**Small stunt quadcopter that flies both ways up**

**Who and why**
- Our toy brand sells to beginners from 8 years up. They want flips and upside-down flight from a craft that survives their crashes.
- It is a cheap product: cost comes before refinement. It is built for us under contract.

**Volume**
- 50,000 a year.

**Targets**
- At most 160 × 160 mm and 50 mm high, to fit the retail box.
- At most 35 g ready to fly. No payload and no camera.
- Thrust of at least 1.5 times its own weight, either way up.
- 0.12 h (about 7 minutes) of mixed flying on a charge.
- Takes off again after landing on its back.
- Survives a 1.5 m drop onto a hard floor, in any attitude.
- Touching a flat wall while level must not bring the blades into contact with it.
- The pilot can tell nose from tail at a glance.
- A blocked rotor must not overheat anything.

**Must work with**
- Our 2.4 GHz handset, out to 80 m in the open.
- Our charging lead: one 3.7 V lithium cell with a two-pin BT2.0 plug.

**Use and care**
- Dry rooms and calm, dry weather outdoors.
- The user changes the battery and the propellers without tools.

**Rules**
- EN 71-1 and EN 62115 for toys, and the radio rules of each market.

**The maker**
- A general contract maker of consumer goods with metalworking, machining, plastics and electronics assembly, and the usual toolmakers and catalogue suppliers.

The designer's answer:

## What 35 g has to do

I aim for about 30 g, which leaves room under the limit. At 30.4 g the craft weighs 0.298 N, so the brief asks for 0.45 N of thrust in either direction. A 1.5 m fall brings 0.0304 × 9.81 × 1.5 = 0.45 J. Motors and cell alone take 17.2 g, so structure, rotors, electronics and cover share 13 g.

## Thrust both ways, and the other main choices

| Choice | Taken | Alternative | Why it loses |
|---|---|---|---|
| Inverted thrust | Motors reverse; blades work both ways | Variable pitch | Four servos of about 1.5 g bring 36.4 g, over the limit |
| Blade guards | Short bar outside each rotor | Full rings of the same section | Adds 2.4 g; hover power rises 12% and a full charge lasts about 7.4 minutes instead of 8.3, against the 7.2 needed; fingers reopen this choice (see the end) |
| Structure | One-piece frame | Four arms screwed to a centre | Puts joints where bending is greatest; eight screws add 0.7 g |
| Cover | Formed skin, 0.35 mm | Moulded shell, 0.8 mm | 2.3 times the weight for the same shape |

Brushless motors would last longer, but each needs a three-phase driver. In a cheap toy I accept brush wear and make the motors replaceable.

## Layout: cell under the arms, board above

The motors stand 55 mm from the centre on the diagonals. The arms cross at the hub, with the cell below and the circuit board above. The cell lies within 0.5 mm of the rotors' centre lengthwise, so it hardly loads one pair of rotors more than the other.

Each propeller sweeps 48.4 mm. Its blades are lens sections without camber, from 29° near the hub to 14° at the tip, so reversing the motor reverses the thrust. Two hands are needed, one for each diagonal. Red propellers mark the nose and black ones the tail.

## Motors and current

Each propeller is pressed straight onto a 6 × 16 mm coreless motor. I estimate 0.55 N in all at 24,000 rpm. Hover then needs 24,000 × √(0.298/0.55) = 17,700 rpm.

| Per rotor | Needed | Available |
|---|---|---|
| Hover torque | about 0.3 mN·m | 0.6 rated |
| Full-throttle torque | about 0.6 mN·m | 0.6 rated, 1.2 peak |

Full throttle has no continuous margin. On a fresh cell each motor draws 4.4/4 = 1.1 A against its 0.9 A rating, so full throttle is for bursts; how long they may last is still to be worked out, and the firmware must then enforce it. The peak torque is for reversals: a 0.2 g propeller goes from hover speed to the same speed backward in about 0.1 s.

Each motor has an H-bridge that limits it to 1.74 A, below the 2 A of its plug. Four together take 7 A. The 250 mAh cell gives 7.5 A at 30C and the BT2.0 plug carries 9 A. Firmware must cut a blocked rotor after 0.3 s.

## Arms that bend until the belly lands

Each arm is a channel, open downward, with a 1.15 mm top and 0.85 mm walls that thicken to 1.4 mm toward the hub. One newton on a foot, 62 mm from the root, gives 62 N·mm on a section about 4.2 mm deep and 5.5 mm wide: roughly 6 MPa, and more at the corners. The belly hangs 16.1 mm above the ground and takes over in a hard landing, once the battery plug no longer hangs below it (see the end).

The guard bars are the widest points. On a flat wall they touch 3 mm before the blade tips at the sides, and nearly 8 mm before them at nose and tail. Their posts are slender and take a set from about 5 N.

Upside down, the craft rests on its roof at 41.5 mm and on two bars at 36.3 mm. It leans about 4.5°, with all rotors free.

## Holding motors without slides in the mould

Each 6 mm motor presses into a 5.92 mm collar. Two ledges stop its rear rim and two hooks close over its front. Hooks and ledges sit a quarter turn apart, so straight cores reach the hooks' undersides from below and the ledges from above. The collar's sides are open underneath, which also leaves the can in the air.

## A cell that slides out by hand

The cell lies in an open cradle below the hub. There is 1.4 mm above it, filled by a 2 mm foam pad squeezed by 30%. A cell that swells by 0.65 mm still leaves the foam 0.75 mm.

A catch 2 mm high stands behind the cell on a sprung tab. Pressing the tab's lip drops it clear; the root strains by about 2.3%, which PA6 takes.

## Materials and processes at 50,000 a year

| Piece | Material | Process | What it asks of the shape |
|---|---|---|---|
| Frame | PA6 | Injection moulding | Straight pull, 0.75° on the arms; the central sprue is drilled out |
| Lower cover | PA6 | Injection moulding | 3° on the walls; catch cored from below |
| Propellers, two hands | PA6 | Injection moulding | Two four-cavity moulds, 25,000 shots a year each, run in both colours |
| Canopy | PC | Vacuum forming, four at a time | About 4° on the long sides; notches routed with 0.76 mm corners |
| Battery pad | Foam | Die cutting | Flat outline, adhesive backing |
| Flight board | FR4, 0.8 mm | Etched and populated | Four layers; two pin sizes, so it cannot go on back to front |

Motors, cell, connectors, aerial and the four 1.4 × 4.5 mm screws are bought.

## Leads and aerial

The motor leads leave between the ledges and run up the arm channels. Ribs wedge them there before they rise to sockets on the board. The battery pigtail is threaded through two extra holes in the board's tail, which take its pull. The aerial is a 31 mm wire, a quarter wave at 2.4 GHz, under the plastic roof.

## Assembly and repair

1. Stick the pad under the frame, then screw on the lower cover from above. The board's edges overlap the screw heads, so it comes later.
2. Fit the board with its sockets, pigtail and aerial on two pins and two screws.
3. Drop each motor's plug through its collar, lay the leads, press the can home and plug it in.
4. Spring the canopy over its two pegs and press on the propellers, backing up each motor's rear cap.
5. Slide in the cell and join the plug below the tail.

The user pulls off propellers by hand. A motor change needs its propeller and the canopy off, the hooks eased and one plug pulled.

## Check against the brief

| Target | Verdict |
|---|---|
| 160 × 160 × 50 mm | Met: 133 × 142 × 41.5 mm over guards and roof; full rings, reaching 33.8 mm from each motor's axis, make it 2 × (38.9 + 33.8) = 145 mm square |
| 35 g | Met as drawn: 30.4 g calculated. Not shown for release: 32.8 g with full rings leaves 2.2 g for the folding posts, the battery plug's holder and any larger cell, still to be weighed up |
| 1.5 times weight, both ways | To be tested: 0.55/0.298 = 1.8 estimated, 0.55/0.322 = 1.7 with full rings |
| 0.12 h | To be tested: 0.925 Wh at a mean 6.7 W gives 0.138 h, so it needs 87% of the charge; with full rings 7.2/7.4 = 97%, before the weight of the folding posts and the plug's holder, so a larger cell has to be worked out |
| Take-off from its back | Rotors are free; take-off at the 4.5° lean to be tested |
| 1.5 m drop | Missed on a guard bar: at 5 N, 0.45 J takes 0.45/5 = 0.09 m of give, more than the craft's height, so the post stays bent. No post can take that in the few millimetres before the blades, so before release the posts must fold in and spring back while the arm ends take the blow, at some cost in weight; whether arms and blades bear it, and the other attitudes, to be tested |
| Level wall contact | To be tested: 3 mm clear at rest, but the posts flex |
| Nose from tail | To be tested in flight: red and black propellers, which blur as they spin |
| Blocked rotor | To be tested with the firmware |
| 80 m on 2.4 GHz | To be tested with your handset, whose protocol the firmware must speak |
| Charging lead | Met: 3.7 V cell, BT2.0 plug |
| Dry use | Met; the motors are not sealed |
| Battery and propellers without tools | Battery met: about 4 N from a fingernail frees the catch, and the plug pulls apart by hand. Propellers to be tested: the press fit's pull-off force |
| EN 71-1, EN 62115, radio rules | Missed on fingers: the short bars leave most of each rotor open (see the end); all else to be tested |
| Low cost | Not costed: moulds, bought parts and assembly have to be priced before release |

The weak spots are deliberate trades, except three that cannot stand: a drop on a guard bar leaves its post bent (see the table), the bars leave most of each rotor open to fingers, and the battery plug hangs too low. Before release each rotor needs a full ring, as is usual on quadcopters for children; its height (the bars pass about 4.5 mm above the blade tips, and a ring up there would let a finger in below it), its room past the canopy and its straight pull in the mould have to be worked out, and the blades, still open above and below, tried against the toy rules. Neither the full rings nor the folding posts are in the model yet: it still has the short bars, on posts that don't fold. Pulling the battery plug is the only off switch, and the plug hangs about 5.5 mm lower than the belly, where it can snag or be struck; it needs a holder that keeps it above the belly's underside, which isn't drawn yet. A broken arm means a new frame.

design.py (build123d, millimetres) builds the pieces and their assembly, and ends with product, the parts list, where each made piece names the folder of its shop programs. Its other words: bodies: what moves as one, the first standing still; joins: how the copies of a body hold; joints: a tree, each at 0 in the pose drawn; cables: drawn only; order: each copy with the way it comes from, and how far; show: about six seconds of the product at work; yearly: how many are made in a year; spec: the ratings, loads, sizes and flows of such a product; drives: what moves each axis; balances: it walks, flies, swims or balances; tolerances: datums, sizes and fits that matter, by piece. Part 1 of 2:

FILE: design.py
"""Stunt quadcopter: four reversing rotors on a one-piece frame, nose toward -y."""
import math
from functools import cache

from build123d import *


BASE = (Align.CENTER, Align.CENTER, Align.MIN)
HANG = (Align.CENTER, Align.CENTER, Align.MAX)

# Rotors: direction of the arm, hand (1 lifts when it turns anticlockwise) and direction of the blades
MOTOR_R = 55
ROTORS = {"front left": (-45, -1, -2), "rear left": (45, 1, 3), "rear right": (135, -1, 9), "front right": (225, 1, -10)}

# Motor, coreless 6 x 16; depths count from the can's front face
CAN_D, CAN_L, CAN_TOP, CAN_WALL = 6, 16, 27, 0.4
SEAT_Z = CAN_TOP - CAN_L
SHAFT_D, SHAFT_OUT, SHAFT_IN = 0.8, 5, 15.2
TUBE_D, TUBE_END, BUSH_D, BUSH_L, BUSH_PLAY = 1.8, 12.2, 1.4, 1.3, 0.04
MAGNET_D, MAGNET_FROM, WINDING_BORE, WINDING_D, WINDING_FROM = 3.8, 2, 4.1, 4.9, 1
WASHER_T, ROTOR_HUB, COMMUTATOR_D, COMMUTATOR_END, CAP_FLOOR = 0.2, (12.45, 13.4), 1.4, 14.9, 15.25

# Arm, in its own plane: (distance from the centre, height)
WALL, WEB, EDGE_ROUND = 0.85, 1.15, 0.35  # web
ARM_WIDTH, ARM_TAPER, DRAFT = 6.9, 0.048, 0.75  # width at the centre and the floor, its loss per mm outward, degrees
ROOT_WALL, ROOT_WALL_ENDS = 1.4, (24, 40)  # the walls thicken toward the hub, where the arm bends hardest
HUB_TOP, HUB_LOW = 29.8, 25.4  # the arms cross over the cell
INNER_TOP, TOP_BLEND = [(0, HUB_TOP), (14.2, HUB_TOP), (36, 25.1), (48.5, 21.7), (51.8, 21.7)], 12
INNER_LOW, LOW_BLEND = [(51.8, 12), (44, 18.3), (29.3, 22.4), (27.6, 21.9), (19.2, 23.6), (15.3, HUB_LOW), (0, HUB_LOW)], 2.8
GUARD_TOP, GUARD_T = 36.3, 1.1  # lower than the canopy: upside down the craft rests on its roof and two bars, with the rotors free
GUARD_LOW = GUARD_TOP - GUARD_T
OUTER_TOP = [(58.2, 17.8), (75, 10.2)]
POST_IN = [(80.1, 12.1), (82.4, 21), (83.6, 34.8)]  # the post flexes in a knock, and takes a set from about 5 N at the bar
POST_OUT = [(85.1, 34.5), (84.4, 24), (83.3, 15), (81.4, 9.5), (78.7, 5.2)]
FOOT = [(78, 0.9), (77, 0), (76, 0.9)]
OUTER_LOW = [(74.6, 4.6), (73, 6.6), (69.7, 8.9), (63.5, 11.4)]
FOOT_ROOF = [(82, 9.3), (78, 8.8), (75, 9.2)]  # the channel runs out between the foot's two prongs
GUARD_R, GUARD_ENDS, GUARD_W, GUARD_TIP_W = 32.5, (-9.5, 28), 2.6, 1.6  # about the motor's axis
GRIP_AT, GRIP_SPAN, GRIP_LOW, GRIP_TOP = 28.4, 4.1, 23, 26.2  # two ribs in the channel
GRIP_MOUTH, GRIP_LEAN = 1.4, 7  # the slot between them narrows upward and wedges both leads

# Motor holder
HOLDER_D, HOLDER_LOW, HOLDER_DRAFT = 8.2, 9.3, 0.6
COLLAR_LOW, COLLAR_TOP, COLLAR_BORE, LEAD_IN = 22.2, 25.7, 5.92, 0.3
STRUT_W, WINDOW_W, WINDOW_DRAFT = 2.45, 7, 3  # the windows widen downward, so that the mould can shut off on their edges
LEDGE_GAP, BRIDGE_LOW, BRIDGE_TOP, HEEL_ROUND = 4, 9.6, 10.3, 0.8  # the ledges bear on the can's rim, so the leads lie free however it is turned
HOOK_W, HOOK_TOP, HOOK_BARB, HOOK_PLAY, HOOK_ROOT = 2.8, 28.2, 0.3, 0.2, 0.5

# Hub
DECK_T, DECK_ROOT, DECK_END = 1, 3.7, 8.5  # flat webs between the arms make the ceiling of the cell's bay
RAIL_X, RAIL_T, RAIL_LOW, RAIL_HALF = 11.9, 1, 24.2, 7.5  # two rails lap the lower cover's walls and stop it sideways
PEG_Y, PEG_Z, PEG_D, PEG_TIP = 1.7, 27.6, 1.8, 15.2
PEG_COLLAR_D, PEG_SHOULDER, PEG_POST_TOP = 2.6, 13.9, 29.1
BOSS_AT, BOSS_D, BOSS_SPAN, PILOT_D, PILOT_SPARE, PIN_H = 8.5, 3, 4, 1.1, 0.5, 1.3
SPRUE_HOLE, CHANNEL_FROM = 3.6, 3.3

# Flight board
BOARD_Z, BOARD_T, BOARD_HALF, BOARD_FRONT, BOARD_REAR = 30.4, 0.8, 11.3, -15, 18
BOARD_TOP, BOARD_TAIL, BOARD_TAIL_HALF = BOARD_Z + BOARD_T, 23.4, 3.4
BOARD_OUTLINE = [(BOARD_HALF - 4.3, BOARD_FRONT), (BOARD_HALF, BOARD_FRONT + 4.3), (BOARD_HALF, BOARD_REAR - 1.5), (BOARD_HALF - 1.5, BOARD_REAR),
                 (BOARD_TAIL_HALF + 1, BOARD_REAR), (BOARD_TAIL_HALF, BOARD_REAR + 1), (BOARD_TAIL_HALF, BOARD_TAIL - 1), (BOARD_TAIL_HALF - 1, BOARD_TAIL)]
BOARD_SCREWS = [(BOSS_AT, -BOSS_AT), (-BOSS_AT, BOSS_AT)]
BOARD_PINS = [(-BOSS_AT, -BOSS_AT, 1.2), (BOSS_AT, BOSS_AT, 1.7)]  # two sizes, so that the board fits one way
SCREW_D, SCREW_L, SCREW_HEAD_D, SCREW_HEAD_H, SCREW_HOLE, PIN_PLAY = 1.4, 4.5, 2.7, 1.15, 1.8, 0.3
AERIAL_AT, AERIAL_D, AERIAL_CORE, AERIAL_HOLE = (9.6, -4.5), 0.8, 0.4, 0.6
AERIAL_PATH = [(0, 0, 0), (-1.2, 1.8, 2.8), (-6, 7.5, 6), (-13.5, 7.5, 5.8), (-16, -1, 3.2)]  # a quarter wave, under the roof
# The pigtail is soldered in two holes and threaded down through two more, which take its pull
PIGTAIL_X, PIGTAIL_Y, PIGTAIL_HOLE, RELIEF_Y, RELIEF_HOLE = 1.4, 13.2, 1.1, 21.2, 1.5

# Motor sockets on top of the board, to the sizes of JST ACH BM02B; their plugs are pressed in from above
SOCKET_W, SOCKET_H, SOCKET_BACK, SOCKET_MOUTH, SOCKET_PITCH, SOCKET_FLOOR = 4.2, 1.4, 2, 2.3, 1.2, 0.2
PLUG_W, PLUG_L, PLUG_KEY_W, PLUG_KEY_L, PLUG_GRIP = 3, 3.7, 3.6, 0.8, 0.03
FRONT_SOCKET_X, REAR_SOCKET_X, SOCKET_INSET = 2.7, 5.6, 3
# Middle of each socket, and the way along y that its leads leave
MOTOR_SOCKETS = [(FRONT_SOCKET_X, BOARD_FRONT + SOCKET_INSET, -1), (REAR_SOCKET_X, BOARD_REAR - SOCKET_INSET, 1),
                 (-REAR_SOCKET_X, BOARD_REAR - SOCKET_INSET, 1), (-FRONT_SOCKET_X, BOARD_FRONT + SOCKET_INSET, -1)]

# Battery plug and socket, to the sizes of BT2.0; they hang on their leads below the tail, where two hands pinch them
BT_W, BT_H, BT_PITCH, BT_WALL, BT_KEY, BT_SOCKET_L, BT_NOSE_L, BT_GRIP_L = 6.2, 3.6, 2, 0.5, 1, 8, 4, 6
BT_AT, BT_ROLL = (-6, 30, 14), 45

# Cell and pad
CELL_W, CELL_L, CELL_T, CELL_TAPE, CELL_ROUND, CELL_Y = 20, 27, 6.5, 6, 1.8, 0.5
CELL_PLAY, CELL_SWELL = 0.3, 1.4  # room beside the cell and above it; an old cell is 0.65 thicker
CELL_Z = HUB_LOW - CELL_SWELL - CELL_T
TERRACE_T, TAPE_T = 0.7, 5.4  # the protection board lies taped on the pouch's sealed end
PAD_L, PAD_W, PAD_T, PAD_ROUND = 18, 9, 2, 1.5  # soft foam, squeezed by 30%

# Lower cover
COVER_WALL, COVER_DRAFT, COVER_ROUND, COVER_LEAN = 1, 3, 2.4, 0.3
COVER_FRONT, COVER_FRONT_TOP = CELL_Y - CELL_L / 2 - 2 * CELL_PLAY - COVER_WALL, 22
COVER_END, COVER_WINDOW, COVER_SILL = 8.4, (1.8, 5.8), 19
COVER_SCREWS, COVER_BOSS_LOW, COVER_PLAY = [(side * 12.3, -2.5) for side in (1, -1)], 20.5, 0.15
KEEL_W, KEEL_T = 10, 1.4  # a thicker strip down the floor runs on as the tab that carries the catch
CATCH_H, CATCH_LAND, CATCH_RAMP, CATCH_LIP, CATCH_ROOT, CATCH_SLIT = 2, 0.6, 4.4, 1, 1.6, 1.2

# Propeller. Rows: radius, chord, blade angle, thickness
PROP_Z, PROP_HUB_D, PROP_HUB_H, BLADE_Z, BLADE_EDGE = 28.4, 3.3, 4.9, 1.8, 0.35
PROP_NOSE_D, PROP_SHOULDER, PROP_ROUND = 2.6, (2.7, 3.3), 0.8  # the hub steps in above the blades
PROP_BORE, PROP_FLATS = 0.94, 0.71  # three flats in the bore crush on the shaft and yield into the corners between them
PROP_BORE_DEEP = CAN_TOP + SHAFT_OUT - PROP_Z
BLADE = [(1, 2, 28, 0.9), (3, 3.3, 29, 0.8), (6, 5.7, 27, 0.75), (10, 7.2, 23, 0.7), (14, 7.3, 20, 0.7),
         (18, 6.3, 17, 0.7), (21.5, 4.5, 15, 0.7), (24.2, 2, 14, 0.6)]

# Canopy. Rows: y, half width at the rim (the roof's at the top of its wall), top of the wall, shoulder x and z, crest
RIM_Z, SKIN, CANOPY_DRAFT = 23.4, 0.35, 4
LEDGE_ROWS = [(-29.1, 1.4, 24.5, 0.9, 24.9, 25), (-28.5, 2.7, 24.6, 2, 25.1, 25.2), (-27.2, 4.3, 24.8, 3.5, 25.3, 25.5), (-24.8, 6.5, 25.3, 5.6, 25.9, 26.1),
              (-21.8, 8.7, 26.1, 7.7, 26.7, 27), (-18.6, 10.6, 27, 9.6, 27.6, 27.9), (-15.4, 12.2, 27.8, 11.1, 28.4, 28.8)]  # a lip round the nose
NOSE_ROWS = [(-28.3, 1.2, 25.4, 0.8, 25.8, 25.9), (-27.7, 2.4, 25.6, 1.7, 26.2, 26.5), (-26.4, 3.9, 25.8, 2.8, 26.8, 27.6), (-24.4, 5.8, 26.3, 4.4, 27.5, 29.3),
             (-20.8, 8.4, 27.5, 7, 29.2, 31.7), (-16, 11.2, 29, 9.6, 31.5, 34.4), (-10, 13.8, 30.6, 11.4, 33.5, 36.6),
             (-4, 14.6, 31.4, 11.9, 34.9, 37.4), (2, 14.7, 31.3, 11, 35.7, 37.5), (9, 14.5, 31, 9.6, 33, 35.2)]
INTAKE_ROWS = [(2.4, 10.6, 36.2, 9.2, 37.5, 38.4), (7.6, 15.4, 34.2, 13.5, 36.1, 39)]
POD_ROWS = [INTAKE_ROWS[-1], (12.5, 15.3, 33.9, 13.1, 36.1, 38.6), (17.5, 14.2, 32.4, 11.8, 35.1, 36.8), (21.5, 12.2, 29.8, 9.4, 32.4, 33.8),
            (25, 9.2, 27.8, 6.6, 29.8, 31.2), (27.6, 6, 26.8, 4, 28.2, 29.2), (29, 3.2, 26.4, 2, 27.3, 27.7)]
ROOF_ROWS = [(-8, 12, 36.8, 4.6, 41.2, 41.5), (-2, 11.8, 37.2, 4.2, 41.2, 41.5), (4, 10.8, 37.4, 3.8, 41, 41.3),
             (10, 7.8, 37.6, 3, 40.6, 40.9), (16, 5.8, 36.2, 2.2, 39.4, 39.7), (21.5, 5.2, 33.2, 2.4, 36.7, 37), (25, 4.6, 30.4, 2.3, 34, 34.3),
             (27.4, 3.2, 28, 1.7, 28.9, 29.1)]
ROOF_LOW, COCKPIT_LOW = 27, 34.4  # where the roof's body ends inside the pods and the nose
VISOR_FOOT, VISOR_Z, VISOR_RAKE = [(0, -7.6), (3.3, -6.9), (7.6, -3.7), (12.6, 1.2)], 36, 0.9  # rake: mm aft for each mm up
FIN = [(12, 39.2), (19, 39.4), (24.3, 40.3), (25.3, 39.7), (27.7, 27)]
FIN_TOP_W, FIN_LEAN, FIN_ROUND = 1.7, 5, 0.6
# Hoods over the arms: middle of the end face, its direction, width, height in the middle, slope of the top
HOODS = [((14.3, -14.5), -24, 10, 30, 10), ((15.6, 15.9), 18, 10.4, 30.5, -14)]
HOOD_DEEP, HOOD_ROUND = 7, 1
ARM_NOTCH, ARM_NOTCH_W, ARM_NOTCH_TOP, NOTCH_ROUND = (17, 26), 5.8, 28.8, 0.76  # round corners start no crack
TAIL_NOTCH, TAIL_NOTCH_W, TAIL_NOTCH_TOP = (21, 33), 21.4, 25.4  # the cell slides out here
PEG_HOLE = 2

# Leads. Rows: a point in the arm's own axes, and the lead's direction there
MOTOR_LEAD_D, CELL_LEAD_D = 0.5, 1.3  # 30 and 24 AWG
LEAD_BOW = [((54.8, 1.3, SEAT_Z - 0.3), (-0.6, 1, 0)), ((52, 2.6, 10.7), (-1, -0.1, 0.2)), ((48.8, 0.9, 12.7), (-0.8, -0.4, 0.9))]
LEAD_RUN = [((44, 0, 19.4), (-1, 0, 0.9)), ((36, 0, 23), (-1, 0, 0.22)), ((GRIP_AT, 0, 24.7), (-1, 0, 0))]
# Inside the hood the leads pass under the arm's wall and rise along its flank
LEAD_EXIT = [((23.6, 0, 23.6), (-1, 0.1, -0.5)), ((20.4, 2, 22.5), (-0.8, 1, 0)), ((18.8, 3.8, 24.8), (-0.1, 0.2, 1))]
LEAD_LOOP = 2.3
# The cell's leads and the pigtail. Rows: a point, the direction there, and the way from there to the red lead
CELL_LEAD = [((8.6, CELL_Y + CELL_L / 2, 18.6), (0, 1, -0.2), (0.7, 0, 0)), ((7.2, 21, 17.2), (-0.35, 1, -0.25), (0.7, 0.2, -0.1)),
             ((4.7, 26.6, 15.4), (-0.6, 1, -0.3), (0.6, 0.3, -0.3))]
PIGTAIL = [((-3.5, 21.6, 24), (-1, 0.1, -0.9), (0.5, -0.2, -0.5)), ((-13.5, 21.6, 19.5), (-1, 0, -0.2), (0.1, -0.6, -0.5)),
           ((-18.9, 25.6, 16.3), (0, 1, -0.45), (-0.7, 0, -0.1))]


def slope(degrees):
    return math.tan(math.radians(degrees))


def lowered(points, by):
    return [(u, z - by) for u, z in points]


def four(shape):
    """A shape of the arm along +x, on all four arms, mirrored about both centre lines."""
    left = Rot(0, 0, 45) * shape
    right = left.mirror(Plane.YZ)
    return [left, right, Rot(0, 0, 180) * left, Rot(0, 0, 180) * right]


def sleeve(outer, bore, top, bottom):
    """A tube on the motor's axis, between two depths."""
    with BuildPart() as tube:
        with BuildSketch(Plane.XY.offset(-bottom)):
            Circle(outer / 2)
            Circle(bore / 2, mode=Mode.SUBTRACT)
        extrude(amount=bottom - top)
    return tube.part


def pilot_hole(clamped):
    """The blind hole under z = 0 for a screw that clamps so thick a piece."""
    with BuildPart() as hole:
        Cylinder(PILOT_D / 2, SCREW_L - clamped + PILOT_SPARE, align=HANG)
        Cone(PILOT_D / 2, PILOT_D / 2 + LEAD_IN, LEAD_IN, align=HANG)
    return hole.part


# ---------------------------------------------------------------- frame

def arm_wedge(inset=0.0, top=GUARD_TOP, root_extra=0.0):
    """The room between an arm's two flanks, which taper outward and lean in for draft; root_extra: a further inset near the hub."""
    stations = [(0, root_extra), *(zip(ROOT_WALL_ENDS, (root_extra, 0)) if root_extra else ()), (MOTOR_R + GUARD_R, 0)]
    with BuildPart() as wedge:
        for z in (-2, top + 1):
            flank = [(u, ARM_WIDTH / 2 - inset - extra - z * slope(DRAFT) - u * ARM_TAPER / 2) for u, extra in stations]
            with BuildSketch(Plane.XY.offset(z)):
                Polygon(*[(u, -v) for u, v in flank], *flank[::-1], align=None)
        loft(ruled=True)
    return wedge.part


def arm_channel(into=0.0):
    """The channel under an arm, on each side of the motor; into: how far it reaches into its walls."""
    inner, outer = MOTOR_R - HOLDER_D / 2 + into, MOTOR_R + HOLDER_D / 2 - into
    with BuildPart() as channel:
        with BuildSketch(Plane.XZ):
            roof = [(inner - 0.2, INNER_TOP[-1][1]), *INNER_TOP[-2:0:-1], (CHANNEL_FROM + 0.1 - into, HUB_TOP)]
            Polygon((CHANNEL_FROM - 0.3 - into, -1), (inner + 0.1, -1), *lowered(roof, WEB - into), align=None)
            Polygon((outer - 0.1, -1), (FOOT_ROOF[0][0] + 1, -1), *lowered(FOOT_ROOF, -into), (outer + 0.2, OUTER_TOP[0][1] - 0.6 - WEB + into), align=None)
        extrude(amount=ARM_WIDTH, both=True)
        add(arm_wedge(WALL - into, HUB_TOP, ROOT_WALL - WALL), mode=Mode.INTERSECT)
        if not into:
            roofs = channel.faces().filter_by(lambda face: face.normal_at().Z > 0.5)
            fillet([edge for face in roofs for edge in face.edges() if abs(edge.center().Y) > 0.3], EDGE_ROUND)
    return channel.part


def holder_cone(inset=0.0):
    foot, high = HOLDER_D / 2 - inset, HOOK_TOP - HOLDER_LOW
    with BuildPart() as cone:
        with Locations((MOTOR_R, 0, HOLDER_LOW)):
            Cone(foot, foot - high * slope(HOLDER_DRAFT), high, align=BASE)
    return cone.part


def holder_windows(top=COLLAR_LOW):
    """The two open sides of a motor holder."""
    low = HOLDER_LOW - 1
    with BuildPart() as windows:
        with BuildSketch(Plane.YZ.offset(MOTOR_R)):
            Polygon((STRUT_W / 2, low), (HOLDER_D, low), (HOLDER_D, top), (STRUT_W / 2 + (top - low) * slope(WINDOW_DRAFT), top), align=None)
            mirror(about=Plane.YZ)
        extrude(amount=HOLDER_D, both=True)
    return windows.part


def window_room():
    """The windows where they meet the ends of the arm's walls, drafted all round."""
    high = COLLAR_LOW - HOLDER_LOW
    with BuildPart() as room:
        with BuildSketch(Plane.XZ):
            with Locations((MOTOR_R, HOLDER_LOW)):
                Trapezoid(WINDOW_W + 2 * high * slope(WINDOW_DRAFT), high, 90 - WINDOW_DRAFT, align=(Align.CENTER, Align.MIN))
        extrude(amount=HOLDER_D / 2, both=True)
        add(holder_windows(), mode=Mode.INTERSECT)
    return room.part


def holder():
    """A collar on two struts, with a ledge under the can and two hooks over it."""
    bore, barb, catch = COLLAR_BORE / 2, CAN_D / 2 - HOOK_BARB, CAN_TOP + HOOK_PLAY
    with BuildPart() as body:
        add(holder_cone())
        fillet(body.edges().sort_by(Axis.Z)[0], HEEL_ROUND)
        add(holder_windows(), mode=Mode.SUBTRACT)
        with BuildSketch(Plane.XZ):
            with Locations((MOTOR_R, 0)):
                Polygon((0, SEAT_Z), (bore, SEAT_Z), (bore, catch), (barb, catch), (barb, catch + 0.3),
                        (bore + 0.1, HOOK_TOP), (0, HOOK_TOP), align=None)
        revolve(axis=Axis((MOTOR_R, 0, 0), (0, 0, 1)), mode=Mode.SUBTRACT)
        with BuildSketch(Plane.XZ) as gaps:
            with Locations((MOTOR_R, 0)):
                with Locations((0, BRIDGE_TOP)):
                    Trapezoid(LEDGE_GAP + 0.8, SEAT_Z - BRIDGE_TOP, 60, rotation=180, align=(Align.CENTER, Align.MAX))
                with Locations((0, HOLDER_LOW)):
                    Trapezoid(LEDGE_GAP + 0.6, BRIDGE_LOW - HOLDER_LOW, 30, align=(Align.CENTER, Align.MIN))
                for side in (-1, 1):
                    Polygon((side * HOOK_W / 2, COLLAR_TOP), (side * HOLDER_D, COLLAR_TOP), (side * HOLDER_D, HOOK_TOP),
                            (side * (HOOK_W / 2 - 0.2), HOOK_TOP), align=None)
            fillet([corner for corner in gaps.vertices() if abs(corner.Y - COLLAR_TOP) < 0.01 and abs(corner.X - MOTOR_R) < HOOK_W], HOOK_ROOT)
        extrude(amount=HOLDER_D, both=True, mode=Mode.SUBTRACT)
        with BuildPart(mode=Mode.SUBTRACT):  # the struts stand clear with draft; the collar's two sides grip
            with Locations((MOTOR_R, 0, SEAT_Z)):
                Cone(CAN_D / 2, CAN_D / 2 + (COLLAR_TOP - SEAT_Z) * slope(HOLDER_DRAFT), COLLAR_TOP - SEAT_Z, align=BASE)
            add(holder_windows(COLLAR_TOP), mode=Mode.SUBTRACT)
        with BuildPart(mode=Mode.SUBTRACT):
            with Locations((MOTOR_R, 0, COLLAR_TOP)):
                Cone(bore, bore + LEAD_IN, LEAD_IN, align=HANG)
                Box(HOOK_W + 2 * HOOK_ROOT, 2 * HOLDER_D, 2, mode=Mode.SUBTRACT)
    return body.part


def guard_bar():
    """A flat arc about the motor, with its longer end toward +y."""
    def spot(angle, out):
        return MOTOR_R + (GUARD_R + out) * math.cos(math.radians(angle)), (GUARD_R + out) * math.sin(math.radians(angle))

    first, last = GUARD_ENDS
    short, long, middle = GUARD_W / 2 - 0.2, GUARD_TIP_W / 2, GUARD_W / 2
    with BuildPart() as bar:
        with BuildSketch(Plane.XY.offset(GUARD_LOW)):
            with BuildLine():
                outer = ThreePointArc(spot(first, short), spot(4, middle), spot(last, long))
                inner = ThreePointArc(spot(last, -long), spot(4, -middle), spot(first, -short))
                ThreePointArc(outer @ 1, spot(last + 1.3, 0), inner @ 0)
                ThreePointArc(inner @ 1, spot(first - 1.3, 0), outer @ 0)
            make_face()
        extrude(amount=GUARD_T)
        fillet(bar.faces().sort_by(Axis.Z)[-1].edges(), EDGE_ROUND + 0.1)
    return bar.part


def leg_underside():
    """From the guard's neck down the post, round the foot and back to the motor."""
    with BuildLine() as line:
        RadiusArc((POST_OUT[0][0] + 0.7, GUARD_LOW), POST_OUT[0], -0.75)
        Spline(*POST_OUT)
        Line(POST_OUT[-1], FOOT[0])
        ThreePointArc(*FOOT)
        Line(FOOT[-1], OUTER_LOW[0])
        Spline(*OUTER_LOW)
        Line(OUTER_LOW[-1], (OUTER_TOP[0][0], OUTER_LOW[-1][1]))
    return line.wire()


@cache
def arm():
    """One arm along +x, from the centre to its guard."""
    neck_end, underside = MOTOR_R + GUARD_R - 0.5, leg_underside()
    with BuildPart() as body:
        with BuildSketch(Plane.XZ):
            with BuildLine():
                FilletPolyline(*INNER_TOP, radius=TOP_BLEND)
                Line(INNER_TOP[-1], INNER_LOW[0])
                FilletPolyline(*INNER_LOW, radius=LOW_BLEND)
                Line(INNER_LOW[-1], INNER_TOP[0])
            make_face()
            with BuildLine():
                run = Polyline(underside @ 1, *OUTER_TOP)
                for point in (*POST_IN, (POST_IN[-1][0] + 1.6, GUARD_TOP)):
                    run = TangentArc(run @ 1, point, tangent=run % 1)
                Polyline(run @ 1, (neck_end, GUARD_TOP), (neck_end, GUARD_LOW), underside @ 0)
                add(underside)
            make_face()
        extrude(amount=ARM_WIDTH, both=True)
        add(arm_wedge(), mode=Mode.INTERSECT)
        backs = body.faces().filter_by(lambda face: face.normal_at().Z > 0.02 and abs(face.normal_at().Y) < 0.01)
        fillet([edge for face in backs for edge in face.edges() if abs(edge.center().Y) > 0.5], EDGE_ROUND)
        add(arm_channel(), mode=Mode.SUBTRACT)
        add(window_room(), mode=Mode.SUBTRACT)
        add(holder_cone(), mode=Mode.SUBTRACT)
        add(holder())
        add(guard_bar())
        with BuildSketch(Plane.YZ.offset(GRIP_AT)):
            with Locations((0, GRIP_LOW)):
                Rectangle(GRIP_SPAN, GRIP_TOP - GRIP_LOW, align=(Align.CENTER, Align.MIN))
                Trapezoid(GRIP_MOUTH, GRIP_TOP - GRIP_LOW, 90 - GRIP_LEAN, align=(Align.CENTER, Align.MIN), mode=Mode.SUBTRACT)
        extrude(amount=WALL / 2, both=True)
    return body.part


def deck(end):
    """A flat web between two arms, out to x = end."""
    with BuildPart() as web:
        with BuildSketch(Plane.XY.offset(HUB_LOW)):
            Polygon((DECK_ROOT, 0), (end, DECK_ROOT - end), (end, end - DECK_ROOT), align=None)
        extrude(amount=DECK_T)
    return web.part


def hub_side():
    """The left side of the hub: the deck that the lower cover is screwed to, the rail that laps it, and the canopy's peg."""
    edge, top = RAIL_X + RAIL_T, HUB_LOW + DECK_T
    with BuildPart() as side:
        add(deck(edge))
        with BuildSketch(Plane.XZ):
            Polygon((RAIL_X + LEAD_IN, RAIL_LOW), (edge, RAIL_LOW), (edge, HUB_LOW), (RAIL_X, HUB_LOW), (RAIL_X, RAIL_LOW + LEAD_IN), align=None)
        extrude(amount=RAIL_HALF, both=True)
        with Locations((*COVER_SCREWS[0], HUB_LOW)):  # the cover's boss nests in a gap of the rail, under an ear of the deck
            Cylinder(BOSS_D / 2 + COVER_PLAY, HUB_LOW - RAIL_LOW, align=HANG, mode=Mode.SUBTRACT)
            Cylinder(BOSS_D / 2, DECK_T, align=BASE)
            Hole(SCREW_HOLE / 2)
        with BuildSketch(Plane.XY.offset(top)):
            with Locations((RAIL_X + RAIL_T / 2, PEG_Y)):
                Rectangle(RAIL_T, PEG_COLLAR_D + 0.2)
        extrude(amount=PEG_POST_TOP - top)
        with BuildSketch(Plane.YZ.offset(RAIL_X + RAIL_T)):
            with Locations((PEG_Y, PEG_Z)):
                Circle(PEG_COLLAR_D / 2)
        extrude(amount=PEG_SHOULDER - RAIL_X - RAIL_T)
        with BuildSketch(Plane.YZ.offset(PEG_SHOULDER)):
            with Locations((PEG_Y, PEG_Z)):
                Circle(PEG_D / 2)
        extrude(amount=PEG_TIP - PEG_SHOULDER)
        fillet(side.faces().sort_by(Axis.X)[-1].edges(), 0.6)
    return side.part


@cache
def moulded_frame():
    side, pilot = hub_side(), pilot_hole(BOARD_T)
    with BuildPart() as frame:
        add(four(arm()))
        add([side, side.mirror(Plane.YZ)])
        with PolarLocations(0, 2, 90):
            add(deck(DECK_END))
        with Locations((0, 0, HUB_TOP - WEB)):
            Cylinder(SPRUE_HOLE / 2, HUB_TOP - HUB_LOW, align=HANG, mode=Mode.SUBTRACT)
        with BuildSketch(Plane.XY.offset(HUB_LOW)):
            with Locations(*BOARD_SCREWS):
                Rectangle(BOSS_SPAN, BOSS_D, rotation=45)
        extrude(amount=HUB_TOP - WEB / 2 - HUB_LOW)
        with GridLocations(2 * BOSS_AT, 2 * BOSS_AT, 2, 2):
            with Locations((0, 0, BOARD_Z)):
                Cylinder(BOSS_D / 2, BOARD_Z - HUB_TOP + WEB / 2, align=HANG)
        for x, y, d in BOARD_PINS:
            with Locations((x, y, BOARD_Z)):
                Cylinder(d / 2, PIN_H, align=BASE)
        chamfer(frame.edges().filter_by(lambda edge: abs(edge.center().Z - BOARD_Z - PIN_H) < 0.01 and edge.center().length < MOTOR_R), LEAD_IN)
        with Locations(*[(x, y, BOARD_Z) for x, y in BOARD_SCREWS]):
            add(pilot, mode=Mode.SUBTRACT)
    return frame.part


def make_frame():
    with BuildPart() as frame:
        add(moulded_frame())
        Hole(SPRUE_HOLE / 2)
    return frame.part


# ---------------------------------------------------------------- lower cover, cell and pad

def cover_tub(inset=0.0):
    """The drafted tub that the lower cover's walls are cut from, open toward the tail."""
    low, top, end = CELL_Z - COVER_WALL + inset, HUB_LOW + 1 + inset, CELL_L
    with BuildPart() as tub:
        for z in (low, top):
            spread = (z - CELL_Z) * slope(COVER_DRAFT) - inset
            half = CELL_W / 2 + CELL_PLAY + COVER_WALL + spread
            with BuildSketch(Plane.XY.offset(z)):
                Polygon((-half, COVER_FRONT - spread), (half, COVER_FRONT - spread), (half, end + spread), (-half, end + spread), align=None)
        loft(ruled=True)
        fillet([edge for edge in tub.edges() if edge.center().Y < end - 1 and edge.center().Z < top - 1], COVER_ROUND - inset)
    return tub.part


def cover_boss():
    """Hangs under z = 0, on the outside of the cover's wall."""
    high = HUB_LOW - COVER_BOSS_LOW
    with BuildPart() as boss:
        Cone(BOSS_D / 2 - high * slope(DRAFT), BOSS_D / 2, high, align=HANG)
        fillet(boss.edges().sort_by(Axis.Z)[0], COVER_WALL)
    return boss.part


def catch_hollow():
    """Cores the catch out from below."""
    near, low = CELL_Y + CELL_L / 2 + CELL_PLAY + KEEL_T, CELL_Z - KEEL_T
    with BuildPart() as hollow:
        with BuildSketch(Plane.YZ):
            Polygon((near, low), (near + CATCH_RAMP - KEEL_T, low), (near + 1, low + CATCH_H * 0.6), (near + 0.1, low + CATCH_H * 0.8), align=None)
        extrude(amount=KEEL_W / 2 - COVER_WALL, both=True)
    return hollow.part


def make_lower_cover():
    low, seat, (near, far) = CELL_Z - KEEL_T, COVER_END - COVER_LEAN, COVER_WINDOW
    catch = CELL_Y + CELL_L / 2 + CELL_PLAY
    foot = catch + CATCH_LAND + CATCH_RAMP
    boss, pilot, hollow = cover_boss(), pilot_hole(DECK_T), catch_hollow()
    with BuildPart() as cover:
        add(cover_tub())
        add(cover_tub(COVER_WALL), mode=Mode.SUBTRACT)
        with BuildSketch(Plane.YZ) as side:  # a wall and a rear post seat under the deck, with a window between them
            Polygon((COVER_FRONT - 1, low), (COVER_END, low), (seat, HUB_LOW), (far + COVER_LEAN, HUB_LOW), (far, COVER_SILL), (near, COVER_SILL),
                    (near - COVER_LEAN, HUB_LOW), (-seat, HUB_LOW), (-seat - 2, COVER_FRONT_TOP), (COVER_FRONT - 1, COVER_FRONT_TOP), align=None)
            fillet([corner for corner in side.vertices() if abs(corner.Y - COVER_SILL) < 0.01], COVER_WALL / 2)
        extrude(amount=CELL_W, both=True, mode=Mode.INTERSECT)
        with Locations(*[(x, y, HUB_LOW) for x, y in COVER_SCREWS]):
            add(boss)
            add(pilot, mode=Mode.SUBTRACT)
        with BuildSketch(Plane.YZ):  # the catch behind the cell; a fingernail presses its lip down with about 4 N
            Polygon((COVER_FRONT + COVER_ROUND + 1, low), (foot + CATCH_LIP, low), (foot + CATCH_LIP, CELL_Z), (foot, CELL_Z),
                    (catch + CATCH_LAND, CELL_Z + CATCH_H), (catch, CELL_Z + CATCH_H), (catch, CELL_Z), (COVER_FRONT + COVER_ROUND, CELL_Z),
                    (COVER_FRONT + COVER_ROUND, CELL_Z - COVER_WALL), align=None)
        extrude(amount=KEEL_W / 2, both=True)
        add(hollow, mode=Mode.SUBTRACT)
        with BuildSketch(Plane.XY.offset(low)):
            with Locations((0, COVER_END)), GridLocations(KEEL_W + CATCH_SLIT, 0, 2, 1):
                SlotOverall(2 * (COVER_END - CATCH_ROOT), CATCH_SLIT, rotation=90)
        extrude(amount=KEEL_T, mode=Mode.SUBTRACT)
    return cover.part


def make_cell():
    with BuildPart() as cell:
        with Locations((0, -CELL_TAPE / 2, 0)):
            Box(CELL_W, CELL_L - CELL_TAPE, CELL_T, align=BASE)
        fillet(cell.edges().filter_by(Axis.Y), CELL_ROUND)
        fillet(cell.faces().sort_by(Axis.Y)[0].edges(), CELL_ROUND / 2)
        with Locations((0, (CELL_L - CELL_TAPE) / 2, 0)):
            Box(CELL_W - 2 * CELL_ROUND, CELL_TAPE, TERRACE_T, align=BASE)
    return cell.part


def make_cell_tape():
    with BuildPart() as tape:
        with Locations((0, (CELL_L - CELL_TAPE) / 2, 0)):
            Box(CELL_W, CELL_TAPE, TAPE_T, align=BASE)
            fillet(tape.edges().filter_by(Axis.Y), CELL_ROUND / 2)
            Box(CELL_W - 2 * CELL_ROUND, CELL_TAPE, TERRACE_T, align=BASE, mode=Mode.SUBTRACT)
    return tape.part


def make_battery_pad():
    with BuildPart() as pad:
        with BuildSketch():
            RectangleRounded(PAD_L, PAD_W, PAD_ROUND)
        extrude(amount=PAD_T)
    return pad.part


# ---------------------------------------------------------------- board, sockets, plugs and screws

def make_flight_board():
    with BuildPart() as board:
        with BuildSketch():
            Polygon(*BOARD_OUTLINE, *[(-x, y) for x, y in BOARD_OUTLINE[::-1]], align=None)
            with Locations(*BOARD_SCREWS):
                Circle(SCREW_HOLE / 2, mode=Mode.SUBTRACT)
            for x, y, d in BOARD_PINS:
                with Locations((x, y)):
                    Circle((d + PIN_PLAY) / 2, mode=Mode.SUBTRACT)
            for y, d in ((PIGTAIL_Y, PIGTAIL_HOLE), (RELIEF_Y, RELIEF_HOLE)):
                with Locations((PIGTAIL_X, y), (-PIGTAIL_X, y)):
                    Circle(d / 2, mode=Mode.SUBTRACT)
            with Locations(AERIAL_AT):
                Circle(AERIAL_HOLE / 2, mode=Mode.SUBTRACT)
        extrude(amount=BOARD_T)
    return board.part


def plug_outline(over=0.0):
    """A motor plug seen from above, with the two ribs that key it and take the leads' pull."""
    with BuildSketch(Plane.XY.offset(SOCKET_FLOOR)) as outline:
        with Locations((0, SOCKET_MOUTH - PLUG_L / 2)):
            Rectangle(PLUG_W + over, PLUG_L)
        Rectangle(PLUG_KEY_W, PLUG_KEY_L)
    return outline.sketch


def make_motor_socket():
    """Stands on z = 0, open upward and toward +y; contacts left out"""
    with BuildPart() as socket:
        with Locations((0, (SOCKET_MOUTH - SOCKET_BACK) / 2, 0)):
            Box(SOCKET_W, SOCKET_MOUTH + SOCKET_BACK, SOCKET_H, align=BASE)
        extrude(plug_outline(), amount=SOCKET_H, mode=Mode.SUBTRACT)
    return socket.part


def make_motor_plug():
    with BuildPart() as plug:
        extrude(plug_outline(PLUG_GRIP), amount=SOCKET_H - SOCKET_FLOOR)
    return plug.part


def battery_plug_outline(inset=0.0):
    """Across the battery plug: two cut corners key it."""
    with BuildSketch() as outline:
        Rectangle(BT_W - 2 * inset, BT_H - 2 * inset)
        chamfer(outline.vertices().group_by(Axis.Y)[-1], BT_KEY - inset / 2)
    return outline.sketch


def make_battery_socket():
    """Its mouth is at z = 0; pins left out"""
    with BuildPart() as socket:
        extrude(battery_plug_outline(), amount=-BT_SOCKET_L)
        extrude(battery_plug_outline(BT_WALL), amount=-BT_NOSE_L, mode=Mode.SUBTRACT)
    return socket.part


def make_battery_plug():
    with BuildPart() as plug:
        extrude(battery_plug_outline(BT_WALL - PLUG_GRIP / 2), amount=-BT_NOSE_L)
        chamfer(plug.faces().sort_by(Axis.Z)[0].edges(), LEAD_IN)
        extrude(battery_plug_outline(), amount=BT_GRIP_L)
    return plug.part


def make_aerial():
    with BuildPart() as aerial:
        with BuildLine() as path:
            Spline(*AERIAL_PATH, tangents=((0, 0, 1), (0, -1, -0.2)))
        with BuildSketch():
            Circle(AERIAL_D / 2)
        sweep(path=path.line)
        Cylinder(AERIAL_CORE / 2, BOARD_T + 0.5, align=HANG)
    return aerial.part


def make_screw():
    with BuildPart() as screw:
        Cylinder(SCREW_HEAD_D / 2, SCREW_HEAD_H, align=BASE)
        fillet(screw.edges().sort_by(Axis.Z)[-1], 0.5)
        Cylinder(SCREW_D / 2, SCREW_L - 1.1, align=HANG)
        with Locations((0, 0, 1.1 - SCREW_L)):
            Cone(0.15, SCREW_D / 2, 1.1, align=HANG)
        with BuildSketch(Plane.XY.offset(SCREW_HEAD_H)):
            Rectangle(1.5, 0.35)
            Rectangle(0.35, 1.5)
        extrude(amount=-0.7, mode=Mode.SUBTRACT)
    return screw.part


# ---------------------------------------------------------------- motor, a bought unit

def make_motor_can():
    with BuildPart() as can:
        Cylinder(CAN_D / 2, CAN_L, align=HANG)
        fillet(can.edges().sort_by(Axis.Z)[-1], 0.2)
        add(sleeve(CAN_D - 2 * CAN_WALL, TUBE_D + 2 * CAN_WALL, CAN_WALL, CAN_L), mode=Mode.SUBTRACT)
        with Locations((0, 0, -BUSH_L)):
            Cylinder(TUBE_D / 2 + CAN_WALL, CAN_L, align=HANG, mode=Mode.SUBTRACT)
        Hole(TUBE_D / 2)
        with PolarLocations(CAN_D / 3, 3, 90):
            Hole(0.3)
    return can.part


def make_motor_bearing_tube():
    return sleeve(TUBE_D, BUSH_D, 0, TUBE_END)


def make_motor_bush():
    return sleeve(BUSH_D, SHAFT_D + BUSH_PLAY, 0, BUSH_L)


def make_motor_magnet():
    return sleeve(MAGNET_D, TUBE_D, MAGNET_FROM, TUBE_END)


def make_motor_rear_cap():
    bore = CAN_D - 2 * CAN_WALL
    with BuildPart() as cap:
        with Locations((0, 0, -CAP_FLOOR)):
            Cylinder(bore / 2, CAN_L - CAP_FLOOR, align=HANG)
        add(sleeve(bore, bore - 1.4, ROTOR_HUB[1] + 0.5, CAP_FLOOR))
    return cap.part


def make_motor_brush():
    """A spring leaf from the cap's wall, tangent to the commutator."""
    leaf, wall = 0.08, CAN_D / 2 - CAN_WALL - 0.7
    with BuildPart() as brush:
        with BuildSketch(Plane.XY.offset(0.2 - COMMUTATOR_END)):
            with Locations((-0.8, (COMMUTATOR_D + leaf) / 2)):
                Rectangle(2.6, leaf)
            Circle(wall, mode=Mode.INTERSECT)
        extrude(amount=0.6)
    return brush.part


def make_motor_shaft():
    with BuildPart() as shaft:
        with Locations((0, 0, SHAFT_OUT)):
            Cylinder(SHAFT_D / 2, SHAFT_OUT + SHAFT_IN, align=HANG)
        chamfer(shaft.edges().filter_by(GeomType.CIRCLE), 0.1)
    return shaft.part


def make_motor_winding():
    return sleeve(WINDING_D, WINDING_BORE, WINDING_FROM, ROTOR_HUB[1])


def make_motor_commutator():
    with BuildPart() as hub:
        add(sleeve(WINDING_BORE, SHAFT_D, *ROTOR_HUB))
        add(sleeve(COMMUTATOR_D, SHAFT_D, ROTOR_HUB[1], COMMUTATOR_END))
    return hub.part


def make_motor_thrust_washer():
    return sleeve(BUSH_D, SHAFT_D, ROTOR_HUB[0] - WASHER_T, ROTOR_HUB[0])


# ---------------------------------------------------------------- propellers

def blade_section(radius, chord, angle, thick):
    """A lens without camber, so that the blade works the same both ways."""
    y, z = chord / 2 * math.cos(math.radians(angle)), chord / 2 * math.sin(math.radians(angle))
    with BuildSketch(Plane.YZ.offset(radius)) as section:
        with BuildLine():
            for side in (1, -1):
                edge = BLADE_Z + side * BLADE_EDGE / 2
                ThreePointArc((-y, edge - z), (0, BLADE_Z + side * thick * chord / (4 * y)), (y, edge + z))
                Line((side * y, BLADE_Z + side * z - BLADE_EDGE / 2), (side * y, BLADE_Z + side * z + BLADE_EDGE / 2))
        make_face()
    return section.sketch


def propeller(hand):
    sections = [blade_section(r, chord, hand * angle, thick) for r, chord, angle, thick in BLADE]
    with BuildPart() as prop:
        with BuildSketch(Plane.XZ) as hub:
            Polygon((0, 0), (PROP_HUB_D / 2, 0), (PROP_HUB_D / 2, PROP_SHOULDER[0]), (PROP_NOSE_D / 2, PROP_SHOULDER[1]),
                    (PROP_NOSE_D / 2, PROP_HUB_H), (0, PROP_HUB_H), align=None)
            fillet([corner for corner in hub.vertices() if corner.X > 0 and corner.Y > 0], PROP_ROUND)
        revolve(axis=Axis.Z)
        blade = loft(sections, mode=Mode.PRIVATE)
        with PolarLocations(0, 2):
            add(blade)
        with BuildSketch():
            Circle(PROP_BORE / 2)
            RegularPolygon(PROP_FLATS / 2, 3, major_radius=False, mode=Mode.INTERSECT)
        extrude(amount=PROP_BORE_DEEP, mode=Mode.SUBTRACT)
        Cone(PROP_FLATS / 2 + LEAD_IN, PROP_FLATS / 2 - 0.05, LEAD_IN, align=BASE, mode=Mode.SUBTRACT)
    return prop.part


def make_propeller_a():
    """Lifts when it turns clockwise."""
    return propeller(-1)


def make_propeller_b():
    """Lifts when it turns anticlockwise."""
    return propeller(1)


# ---------------------------------------------------------------- canopy

def canopy_section(row, inset, low, blend):
    """Across the canopy: a drafted wall, a shoulder and a crowned top that meets its mirror at the crest."""
    y, half, eave, shoulder_x, shoulder_z, crest = row
    foot = Vector(half - inset + (RIM_Z - low) * slope(CANOPY_DRAFT), y, low)
    knee = Vector(half - inset - (eave - RIM_Z) * slope(CANOPY_DRAFT), y, eave - 0.4 * inset)
    shoulder = Vector(shoulder_x - 0.55 * inset, y, shoulder_z - inset)
    top = Vector(0, y, crest - 1.15 * inset)
    crown = Vector(shoulder.X / 2, y, top.Z - (top.Z - shoulder.Z) / 4)
    bend = (shoulder - knee) * blend
    under = knee - (knee - foot).normalized() * bend.length
    over = shoulder + (crown - shoulder).normalized() * min(bend.length * 1.4, (crown - shoulder).length / 2)
    side = [Edge.make_line(foot, under), Edge.make_bezier(under, knee, knee + bend), Edge.make_line(knee + bend, shoulder - bend),
            Edge.make_bezier(shoulder - bend, shoulder, over), Edge.make_bezier(over, crown, top)]
    return Wire([*side, *[edge.mirror(Plane.YZ) for edge in side[::-1]], Edge.make_line((-foot.X, y, low), foot)])


def canopy_loft(rows, inset, low, blend, closed=(True, True)):
    """A body through rows; where an end is closed, the inside stops short of it."""
    rows = [(rows[0][0] + inset * closed[0], *rows[0][1:]), *rows[1:-1], (rows[-1][0] - inset * closed[1], *rows[-1][1:])]
    return Solid.make_loft([canopy_section(row, inset, low, blend) for row in rows])


def cockpit(inset):
    """The roof and spine, cut off in front by the raked facets of the visor."""
    with BuildPart() as visor:
        for z in (22, 43):
            aft = (z - VISOR_Z) * VISOR_RAKE + inset * 1.5
            side = [(x, y + aft) for x, y in VISOR_FOOT] + [(16, 6 + aft), (16, 40)]
            with BuildSketch(Plane.XY.offset(z)):
                Polygon(*side, *[(-x, y) for x, y in side[:0:-1]], align=None)
        loft(ruled=True)
    rows = [(y, half + (eave - RIM_Z) * slope(CANOPY_DRAFT), eave, *rest) for y, half, eave, *rest in ROOF_ROWS]
    with BuildPart() as roof:
        add(canopy_loft(rows, inset, ROOF_LOW - inset, 0.1))
        add(visor.part, mode=Mode.INTERSECT)
        with Locations((0, ROOF_ROWS[0][0], 0)):
            Box(40, 24, COCKPIT_LOW - inset, align=BASE, mode=Mode.SUBTRACT)
    return roof.part


def fin(inset):
    top, low = FIN[2][1], FIN[-1][1]
    with BuildPart() as blade:
        with BuildSketch(Plane.YZ):
            with BuildLine():
                ThreePointArc(*FIN[:3])
                Polyline(*FIN[2:], (FIN[0][0], low), FIN[0])
            make_face()
            offset(amount=FIN_ROUND + 0.2 - inset)
        extrude(amount=5, both=True)
        with BuildSketch(Plane.XZ):
            foot, head = (FIN_TOP_W / 2 - inset + (top - z) * slope(FIN_LEAN) for z in (low, top + 2))
            Polygon((-foot, low - inset), (foot, low - inset), (head, top + 2), (-head, top + 2), align=None)
        extrude(amount=40, both=True, mode=Mode.INTERSECT)
        fillet([edge for edge in blade.edges() if abs(edge.center().X) > 0.1 and edge.center().Z > low + 2], FIN_ROUND - inset)
    return blade.part


def hood(row, inset):
    (x, y), facing, width, height, tilt = row
    with BuildPart() as block:
        with BuildSketch(Plane.XY.offset(-2)):
            Rectangle(HOOD_DEEP + 0.3 - 2 * inset, width + 0.3 - 2 * inset)
        extrude(amount=14, taper=CANOPY_DRAFT + 1)
        split(bisect_by=Plane((0, 0, height + 0.6 - RIM_Z - inset)).rotated((tilt, 10, 0)), keep=Keep.BOTTOM)
        fillet(block.edges() - block.faces().sort_by(Axis.Z)[0].edges(), HOOD_ROUND - inset)
    return Pos(x, y, RIM_Z) * Rot(0, 0, facing) * Pos(-HOOD_DEEP / 2, 0, 0) * block.part


def canopy_form(inset, low):
    """The canopy as one solid down to low: its outside, or with an inset its inside."""
    hoods = [hood(row, inset) for row in HOODS]
    parts = [canopy_loft(NOSE_ROWS, inset, RIM_Z - 1.3, 0.18), canopy_loft(LEDGE_ROWS, inset, RIM_Z - 1.5, 0.35, (True, False)),
             canopy_loft(INTAKE_ROWS, inset, RIM_Z - 1.6, 0.35, (True, False)),
             canopy_loft(POD_ROWS, inset, RIM_Z - 1.6, 0.35, (False, True)), cockpit(inset), fin(inset), *hoods, *[h.mirror(Plane.YZ) for h in hoods]]
    with BuildPart() as form:
        for part in parts:
            add(part)
        split(bisect_by=Plane.XY.offset(low))
    return form.part


def notch(start, end, wide, top):
    """Through the canopy's skirt, along +x."""
    with BuildPart() as cut:
        with BuildSketch(Plane.YZ.offset(start)):
            RectangleRounded(wide, top, NOTCH_ROUND, align=(Align.CENTER, Align.MIN))
        extrude(amount=end - start)
    return cut.part


def make_canopy():
    outside, inside = canopy_form(0, RIM_Z), canopy_form(SKIN, RIM_Z - 1)
    notches = [*four(notch(*ARM_NOTCH, ARM_NOTCH_W, ARM_NOTCH_TOP)), Rot(0, 0, 90) * notch(*TAIL_NOTCH, TAIL_NOTCH_W, TAIL_NOTCH_TOP)]
    with BuildPart() as canopy:
        add(outside)
        add(inside, mode=Mode.SUBTRACT)
        add(notches, mode=Mode.SUBTRACT)
        with BuildSketch(Plane.YZ):
            with Locations((PEG_Y, PEG_Z)):
                Circle(PEG_HOLE / 2)
        extrude(amount=20, both=True, mode=Mode.SUBTRACT)
    return canopy.part


# ---------------------------------------------------------------- places and cables

def rotor_point(name, z):
    angle = math.radians(ROTORS[name][0])
    return [MOTOR_R * math.cos(angle), MOTOR_R * math.sin(angle), z]


def propeller_place(name):
    return Location(rotor_point(name, PROP_Z), (0, 0, ROTORS[name][2]))


def socket_place(at):
    return Location((at[0], at[1], BOARD_TOP), (0, 0, 90 - 90 * at[2]))


def battery_plug_place():
    """Across the tail, with the cell's half toward +x."""
    return Plane(BT_AT, x_dir=(0, 1, -slope(BT_ROLL)), z_dir=(1, 0, 0)).location


def cable(d, finish, way):
    return {"d": d, "finish": finish, "through": [["frame", list(point), list(heading)] for point, heading in way]}


def motor_lead(name, at, lane, finish):
    """From the rear cap, out under the gusset, up the channel, under its wall and round into the plug. lane: 1 or -1."""
    sx, sy = (math.copysign(1, v) for v in rotor_point(name, 0)[:2])
    gap, side = lane * MOTOR_LEAD_D / 2, ROTORS[name][1]

    def along_arm(u, v, z):
        return [sx * (u - v) / math.sqrt(2), sy * (u + v) / math.sqrt(2), z]

    end = [at[0] + sx * lane * SOCKET_PITCH / 2, at[1] + sy * SOCKET_MOUTH, BOARD_TOP + (SOCKET_H + SOCKET_FLOOR) / 2]
    way = [(along_arm(u, side * v + gap, z), along_arm(du, side * dv, dz)) for (u, v, z), (du, dv, dz) in LEAD_BOW + LEAD_RUN]
    way += [(along_arm(u + gap * turned, v + gap * (1 - turned), z), along_arm(*heading)) for ((u, v, z), heading), turned in zip(LEAD_EXIT, (0, 1, 1))]
    loop = LEAD_LOOP - gap
    way += [([at[0] + sx * (LEAD_LOOP + 0.5), end[1] + sy * loop, end[2] - 1.5 + gap], [-sx, 0, 0.9]), (end, [0, -sy, 0])]
    return cable(MOTOR_LEAD_D, finish, way)


def power_lead(rows, lane, depth):
    """One lead of a pair along rows, and into the battery plug or socket, whose back lies at that depth. lane: 1 for the red one."""
    end = (battery_plug_place() * Pos(lane * BT_PITCH / 2, 0, depth)).position
    return [(Vector(point) + Vector(aside) * lane, heading) for point, heading, aside in rows] + [(end, (-math.copysign(1, depth), 0, 0))]


def cell_lead(lane, finish):
    """From the cell's rear left corner, round behind the catch to the battery plug."""
    return cable(CELL_LEAD_D, finish, power_lead(CELL_LEAD, lane, BT_GRIP_L))


def pigtail(lane, finish):
    """From its pad, over the board, down through its hole in the board's tail and out to the battery socket."""
    x, arch = lane * PIGTAIL_X, (RELIEF_Y - PIGTAIL_Y) / 2
    way = [((x, PIGTAIL_Y, BOARD_TOP), (0, 0, 1)), ((x, PIGTAIL_Y + arch, BOARD_TOP + arch), (0, 1, 0)),
           ((x, RELIEF_Y, BOARD_TOP), (0, 0, -1)), ((x, RELIEF_Y, BOARD_Z - 0.5), (0, 0, -1))]
    return cable(CELL_LEAD_D, finish, way + power_lead(PIGTAIL, lane, -BT_SOCKET_L))


def copies(piece, numbers):
    return [f"{piece}-{n}" for n in numbers]


def motor_stator(n):
    return [f"Motor {part}-{n}" for part in ("can", "bearing tube", "magnet", "rear cap")] + copies("Motor bush", (n, n + 4)) + copies("Motor brush", (n, n + 4))


def motor_rotor(n):
    return [f"Motor {part}-{n}" for part in ("shaft", "winding", "commutator", "thrust washer")]

if __name__ == "__main__":
    motors = [Location(rotor_point(name, CAN_TOP), (0, 0, ROTORS[name][0])) for name in ROTORS]
    propeller_a, propeller_b, bush, brush = make_propeller_a(), make_propeller_b(), make_motor_bush(), make_motor_brush()
    assembly = Compound(children=[
        Location() * make_frame(),  # Frame-1
        Location() * make_canopy(),  # Canopy-1
        Location() * make_lower_cover(),  # Lower cover-1
        Location((0, 0, HUB_LOW - PAD_T)) * make_battery_pad(),  # Battery pad-1
        Location((0, CELL_Y, CELL_Z)) * make_cell(),  # Cell-1
        Location((0, CELL_Y, CELL_Z)) * make_cell_tape(),  # Cell tape-1
        Location((0, 0, BOARD_Z)) * make_flight_board(),  # Flight board-1
        Location((*AERIAL_AT, BOARD_TOP)) * make_aerial(),  # Aerial-1
        *[Location((x, y, BOARD_TOP)) * make_screw() for x, y in BOARD_SCREWS],  # Board screw
        *[Location((x, y, HUB_LOW + DECK_T)) * make_screw() for x, y in COVER_SCREWS],  # Cover screw
        *[socket_place(at) * make_motor_socket() for at in MOTOR_SOCKETS],  # Motor socket
        *[socket_place(at) * make_motor_plug() for at in MOTOR_SOCKETS],  # Motor plug
        battery_plug_place() * make_battery_socket(),  # Battery socket-1
        battery_plug_place() * make_battery_plug(),  # Battery plug-1
        *[place * make_motor_can() for place in motors],  # Motor can
        *[place * make_motor_bearing_tube() for place in motors],  # Motor bearing tube
        *[place * Pos(0, 0, z) * bush for z in (0, BUSH_L - TUBE_END) for place in motors],  # Motor bush
        *[place * make_motor_magnet() for place in motors],  # Motor magnet
        *[place * make_motor_rear_cap() for place in motors],  # Motor rear cap
        *[place * Rot(0, 0, turn) * brush for turn in (0, 180) for place in motors],  # Motor brush
        *[place * make_motor_shaft() for place in motors],  # Motor shaft
        *[place * make_motor_winding() for place in motors],  # Motor winding
        *[place * make_motor_commutator() for place in motors],  # Motor commutator
        *[place * make_motor_thrust_washer() for place in motors],  # Motor thrust washer
        propeller_place("front left") * propeller_a,  # Front propeller A-1
        propeller_place("rear left") * propeller_b,  # Rear propeller B-1
        propeller_place("rear right") * propeller_a,  # Rear propeller A-1
        propeller_place("front right") * propeller_b,  # Front propeller B-1
    ])

MOTOR = "coreless motor 6 x 16, shaft 0.8, 3.7 V, 50000 rpm, 0.9 A"
CELL = "lithium polymer pouch cell 652027, 3.7 V, 0.25 Ah, 30C, with protection board and thermistor"
PROPELLERS = ["Front propeller A-1", "Rear propeller B-1", "Rear propeller A-1", "Front propeller B-1"]
NUMBERED = list(enumerate(ROTORS, 1))
LEAD_COLOURS = {-1: ("red pvc", "blue pvc"), 1: ("black pvc", "white pvc")}
RED, BLACK = "#c0281e plastic", "black plastic"


def spin(turns, seconds, **more):
    return {"move": {f"{name} rotor": 360 * turns * ROTORS[name][1] for name in ROTORS}, "seconds": seconds, **more}


product = {
    "name": "Toy stunt quadcopter",
    "yearly": 50000,
    "pieces": {
        "Frame": {"folder": "frame", "material": "PA6", "finish": BLACK},
        "Canopy": {"folder": "canopy", "material": "PC", "finish": BLACK},
        "Lower cover": {"folder": "lower_cover", "material": "PA6", "finish": BLACK},
        "Front propeller A": {"folder": "propeller_a", "material": "PA6", "finish": RED},
        "Front propeller B": {"folder": "propeller_b", "material": "PA6", "finish": RED},
        "Rear propeller A": {"folder": "propeller_a", "material": "PA6", "finish": BLACK},
        "Rear propeller B": {"folder": "propeller_b", "material": "PA6", "finish": BLACK},
        "Battery pad": {"folder": "battery_pad", "material": "foam", "finish": "black foam"},
        "Flight board": {"folder": "flight_board", "material": "FR4", "finish": "green"},
        "Board screw": {"bought": f"TAPPING {SCREW_D}x{SCREW_L}"},
        "Cover screw": {"bought": f"TAPPING {SCREW_D}x{SCREW_L}"},
        "Cell": {"bought": CELL, "material": "foil pouch, lithium polymer", "finish": "silver foil", "grams": 6.9},
        "Cell tape": {"bought": CELL, "material": "circuit board under polyimide tape", "finish": "yellow tape", "grams": 0.6},
        "Aerial": {"bought": "insulated wire 0.8 x 31, 2.4 GHz aerial", "material": "copper wire in pvc", "finish": "white pvc", "grams": 0.05},
        "Motor socket": {"bought": "JST ACH BM02B-ACHSS socket, 2 pins, 2 A", "material": "LCP, gilt copper alloy", "finish": "white plastic", "grams": 0.04},
        "Motor plug": {"bought": "JST ACH ACHR-02V-S plug, 2 pins, 2 A", "material": "PBT, gilt copper alloy", "finish": "white plastic", "grams": 0.03},
        # The grams of the battery socket include its pigtail
        "Battery socket": {"bought": "BT2.0 battery socket on a pigtail, 2 pins, 9 A", "material": "nylon, gilt brass", "finish": "white plastic", "grams": 0.65},
        "Battery plug": {"bought": "BT2.0 battery plug, 2 pins, 9 A", "material": "nylon, gilt brass", "finish": "white plastic", "grams": 0.25},
        "Motor can": {"bought": MOTOR, "material": "steel, nickel plated", "finish": "nickel", "grams": 0.85},
        "Motor bearing tube": {"bought": MOTOR, "material": "brass", "finish": "brass", "grams": 0.1},
        "Motor bush": {"bought": MOTOR, "material": "sintered bronze", "finish": "bronze", "grams": 0.01},
        "Motor magnet": {"bought": MOTOR, "material": "neodymium magnet", "finish": "nickel", "grams": 0.72},
        "Motor rear cap": {"bought": MOTOR, "material": "PBT", "finish": BLACK, "grams": 0.25},  # its grams include the two leads
        "Motor brush": {"bought": MOTOR, "material": "silver palladium alloy", "finish": "gold", "grams": 0.001},
        "Motor shaft": {"bought": MOTOR, "material": "hardened stainless steel", "finish": "steel", "grams": 0.08},
        "Motor winding": {"bought": MOTOR, "material": "enamelled copper", "finish": "copper", "grams": 0.38},
        "Motor commutator": {"bought": MOTOR, "material": "silver alloy on resin", "finish": "white plastic", "grams": 0.03},
        "Motor thrust washer": {"bought": MOTOR, "material": "PTFE", "finish": "white plastic", "grams": 0.001},
    },
    "bodies": {"frame": ["Frame-1"], **{f"{name} rotor": [*motor_rotor(n), PROPELLERS[n - 1]] for n, name in NUMBERED}},
    "joins": [
        ["Canopy-1", "Frame-1", "snap"], ["Battery pad-1", "Frame-1", "glue"],
        ["Cell-1", "Lower cover-1", "snap"], ["Cell tape-1", "Lower cover-1", "snap"], ["Cell tape-1", "Cell-1", "glue"],
        ["Aerial-1", "Flight board-1", "solder"],
        ["Battery plug-1", "Battery socket-1", "press"],
        *[[f"Motor socket-{n}", "Flight board-1", "solder"] for n, _ in NUMBERED],
        *[[f"Motor plug-{n}", f"Motor socket-{n}", "press"] for n, _ in NUMBERED],
        *[[f"Motor can-{n}", "Frame-1", how] for n, _ in NUMBERED for how in ("press", "snap")],
        *[[PROPELLERS[n - 1], f"Motor shaft-{n}", "press"] for n, _ in NUMBERED],
    ],
    # The collars' core pins are sized on first articles
    "tolerances": {"Frame": {"features": [{"at": rotor_point(name, COLLAR_LOW + 1), "d": COLLAR_BORE, "size": [-0.04, 0.04]} for name in ROTORS]}},
    "joints": [{"name": f"{name} rotor", "type": "hinge", "on": "frame", "moves": f"{name} rotor", "at": rotor_point(name, CAN_TOP), "axis": [0, 0, 1]}
               for name in ROTORS],
    # Direct drive, 0.69 mN m for each ampere: rated at 0.9 A, peak at the 1.74 A to which each bridge limits its motor.
    "drives": [{"joint": f"{name} rotor", "by": [f"Motor can-{n}", f"Motor winding-{n}"], "rated": 0.0006, "peak": 0.0012, "speed": 33000 * 6, "brake": False}
               for n, name in NUMBERED],
    "balances": True,
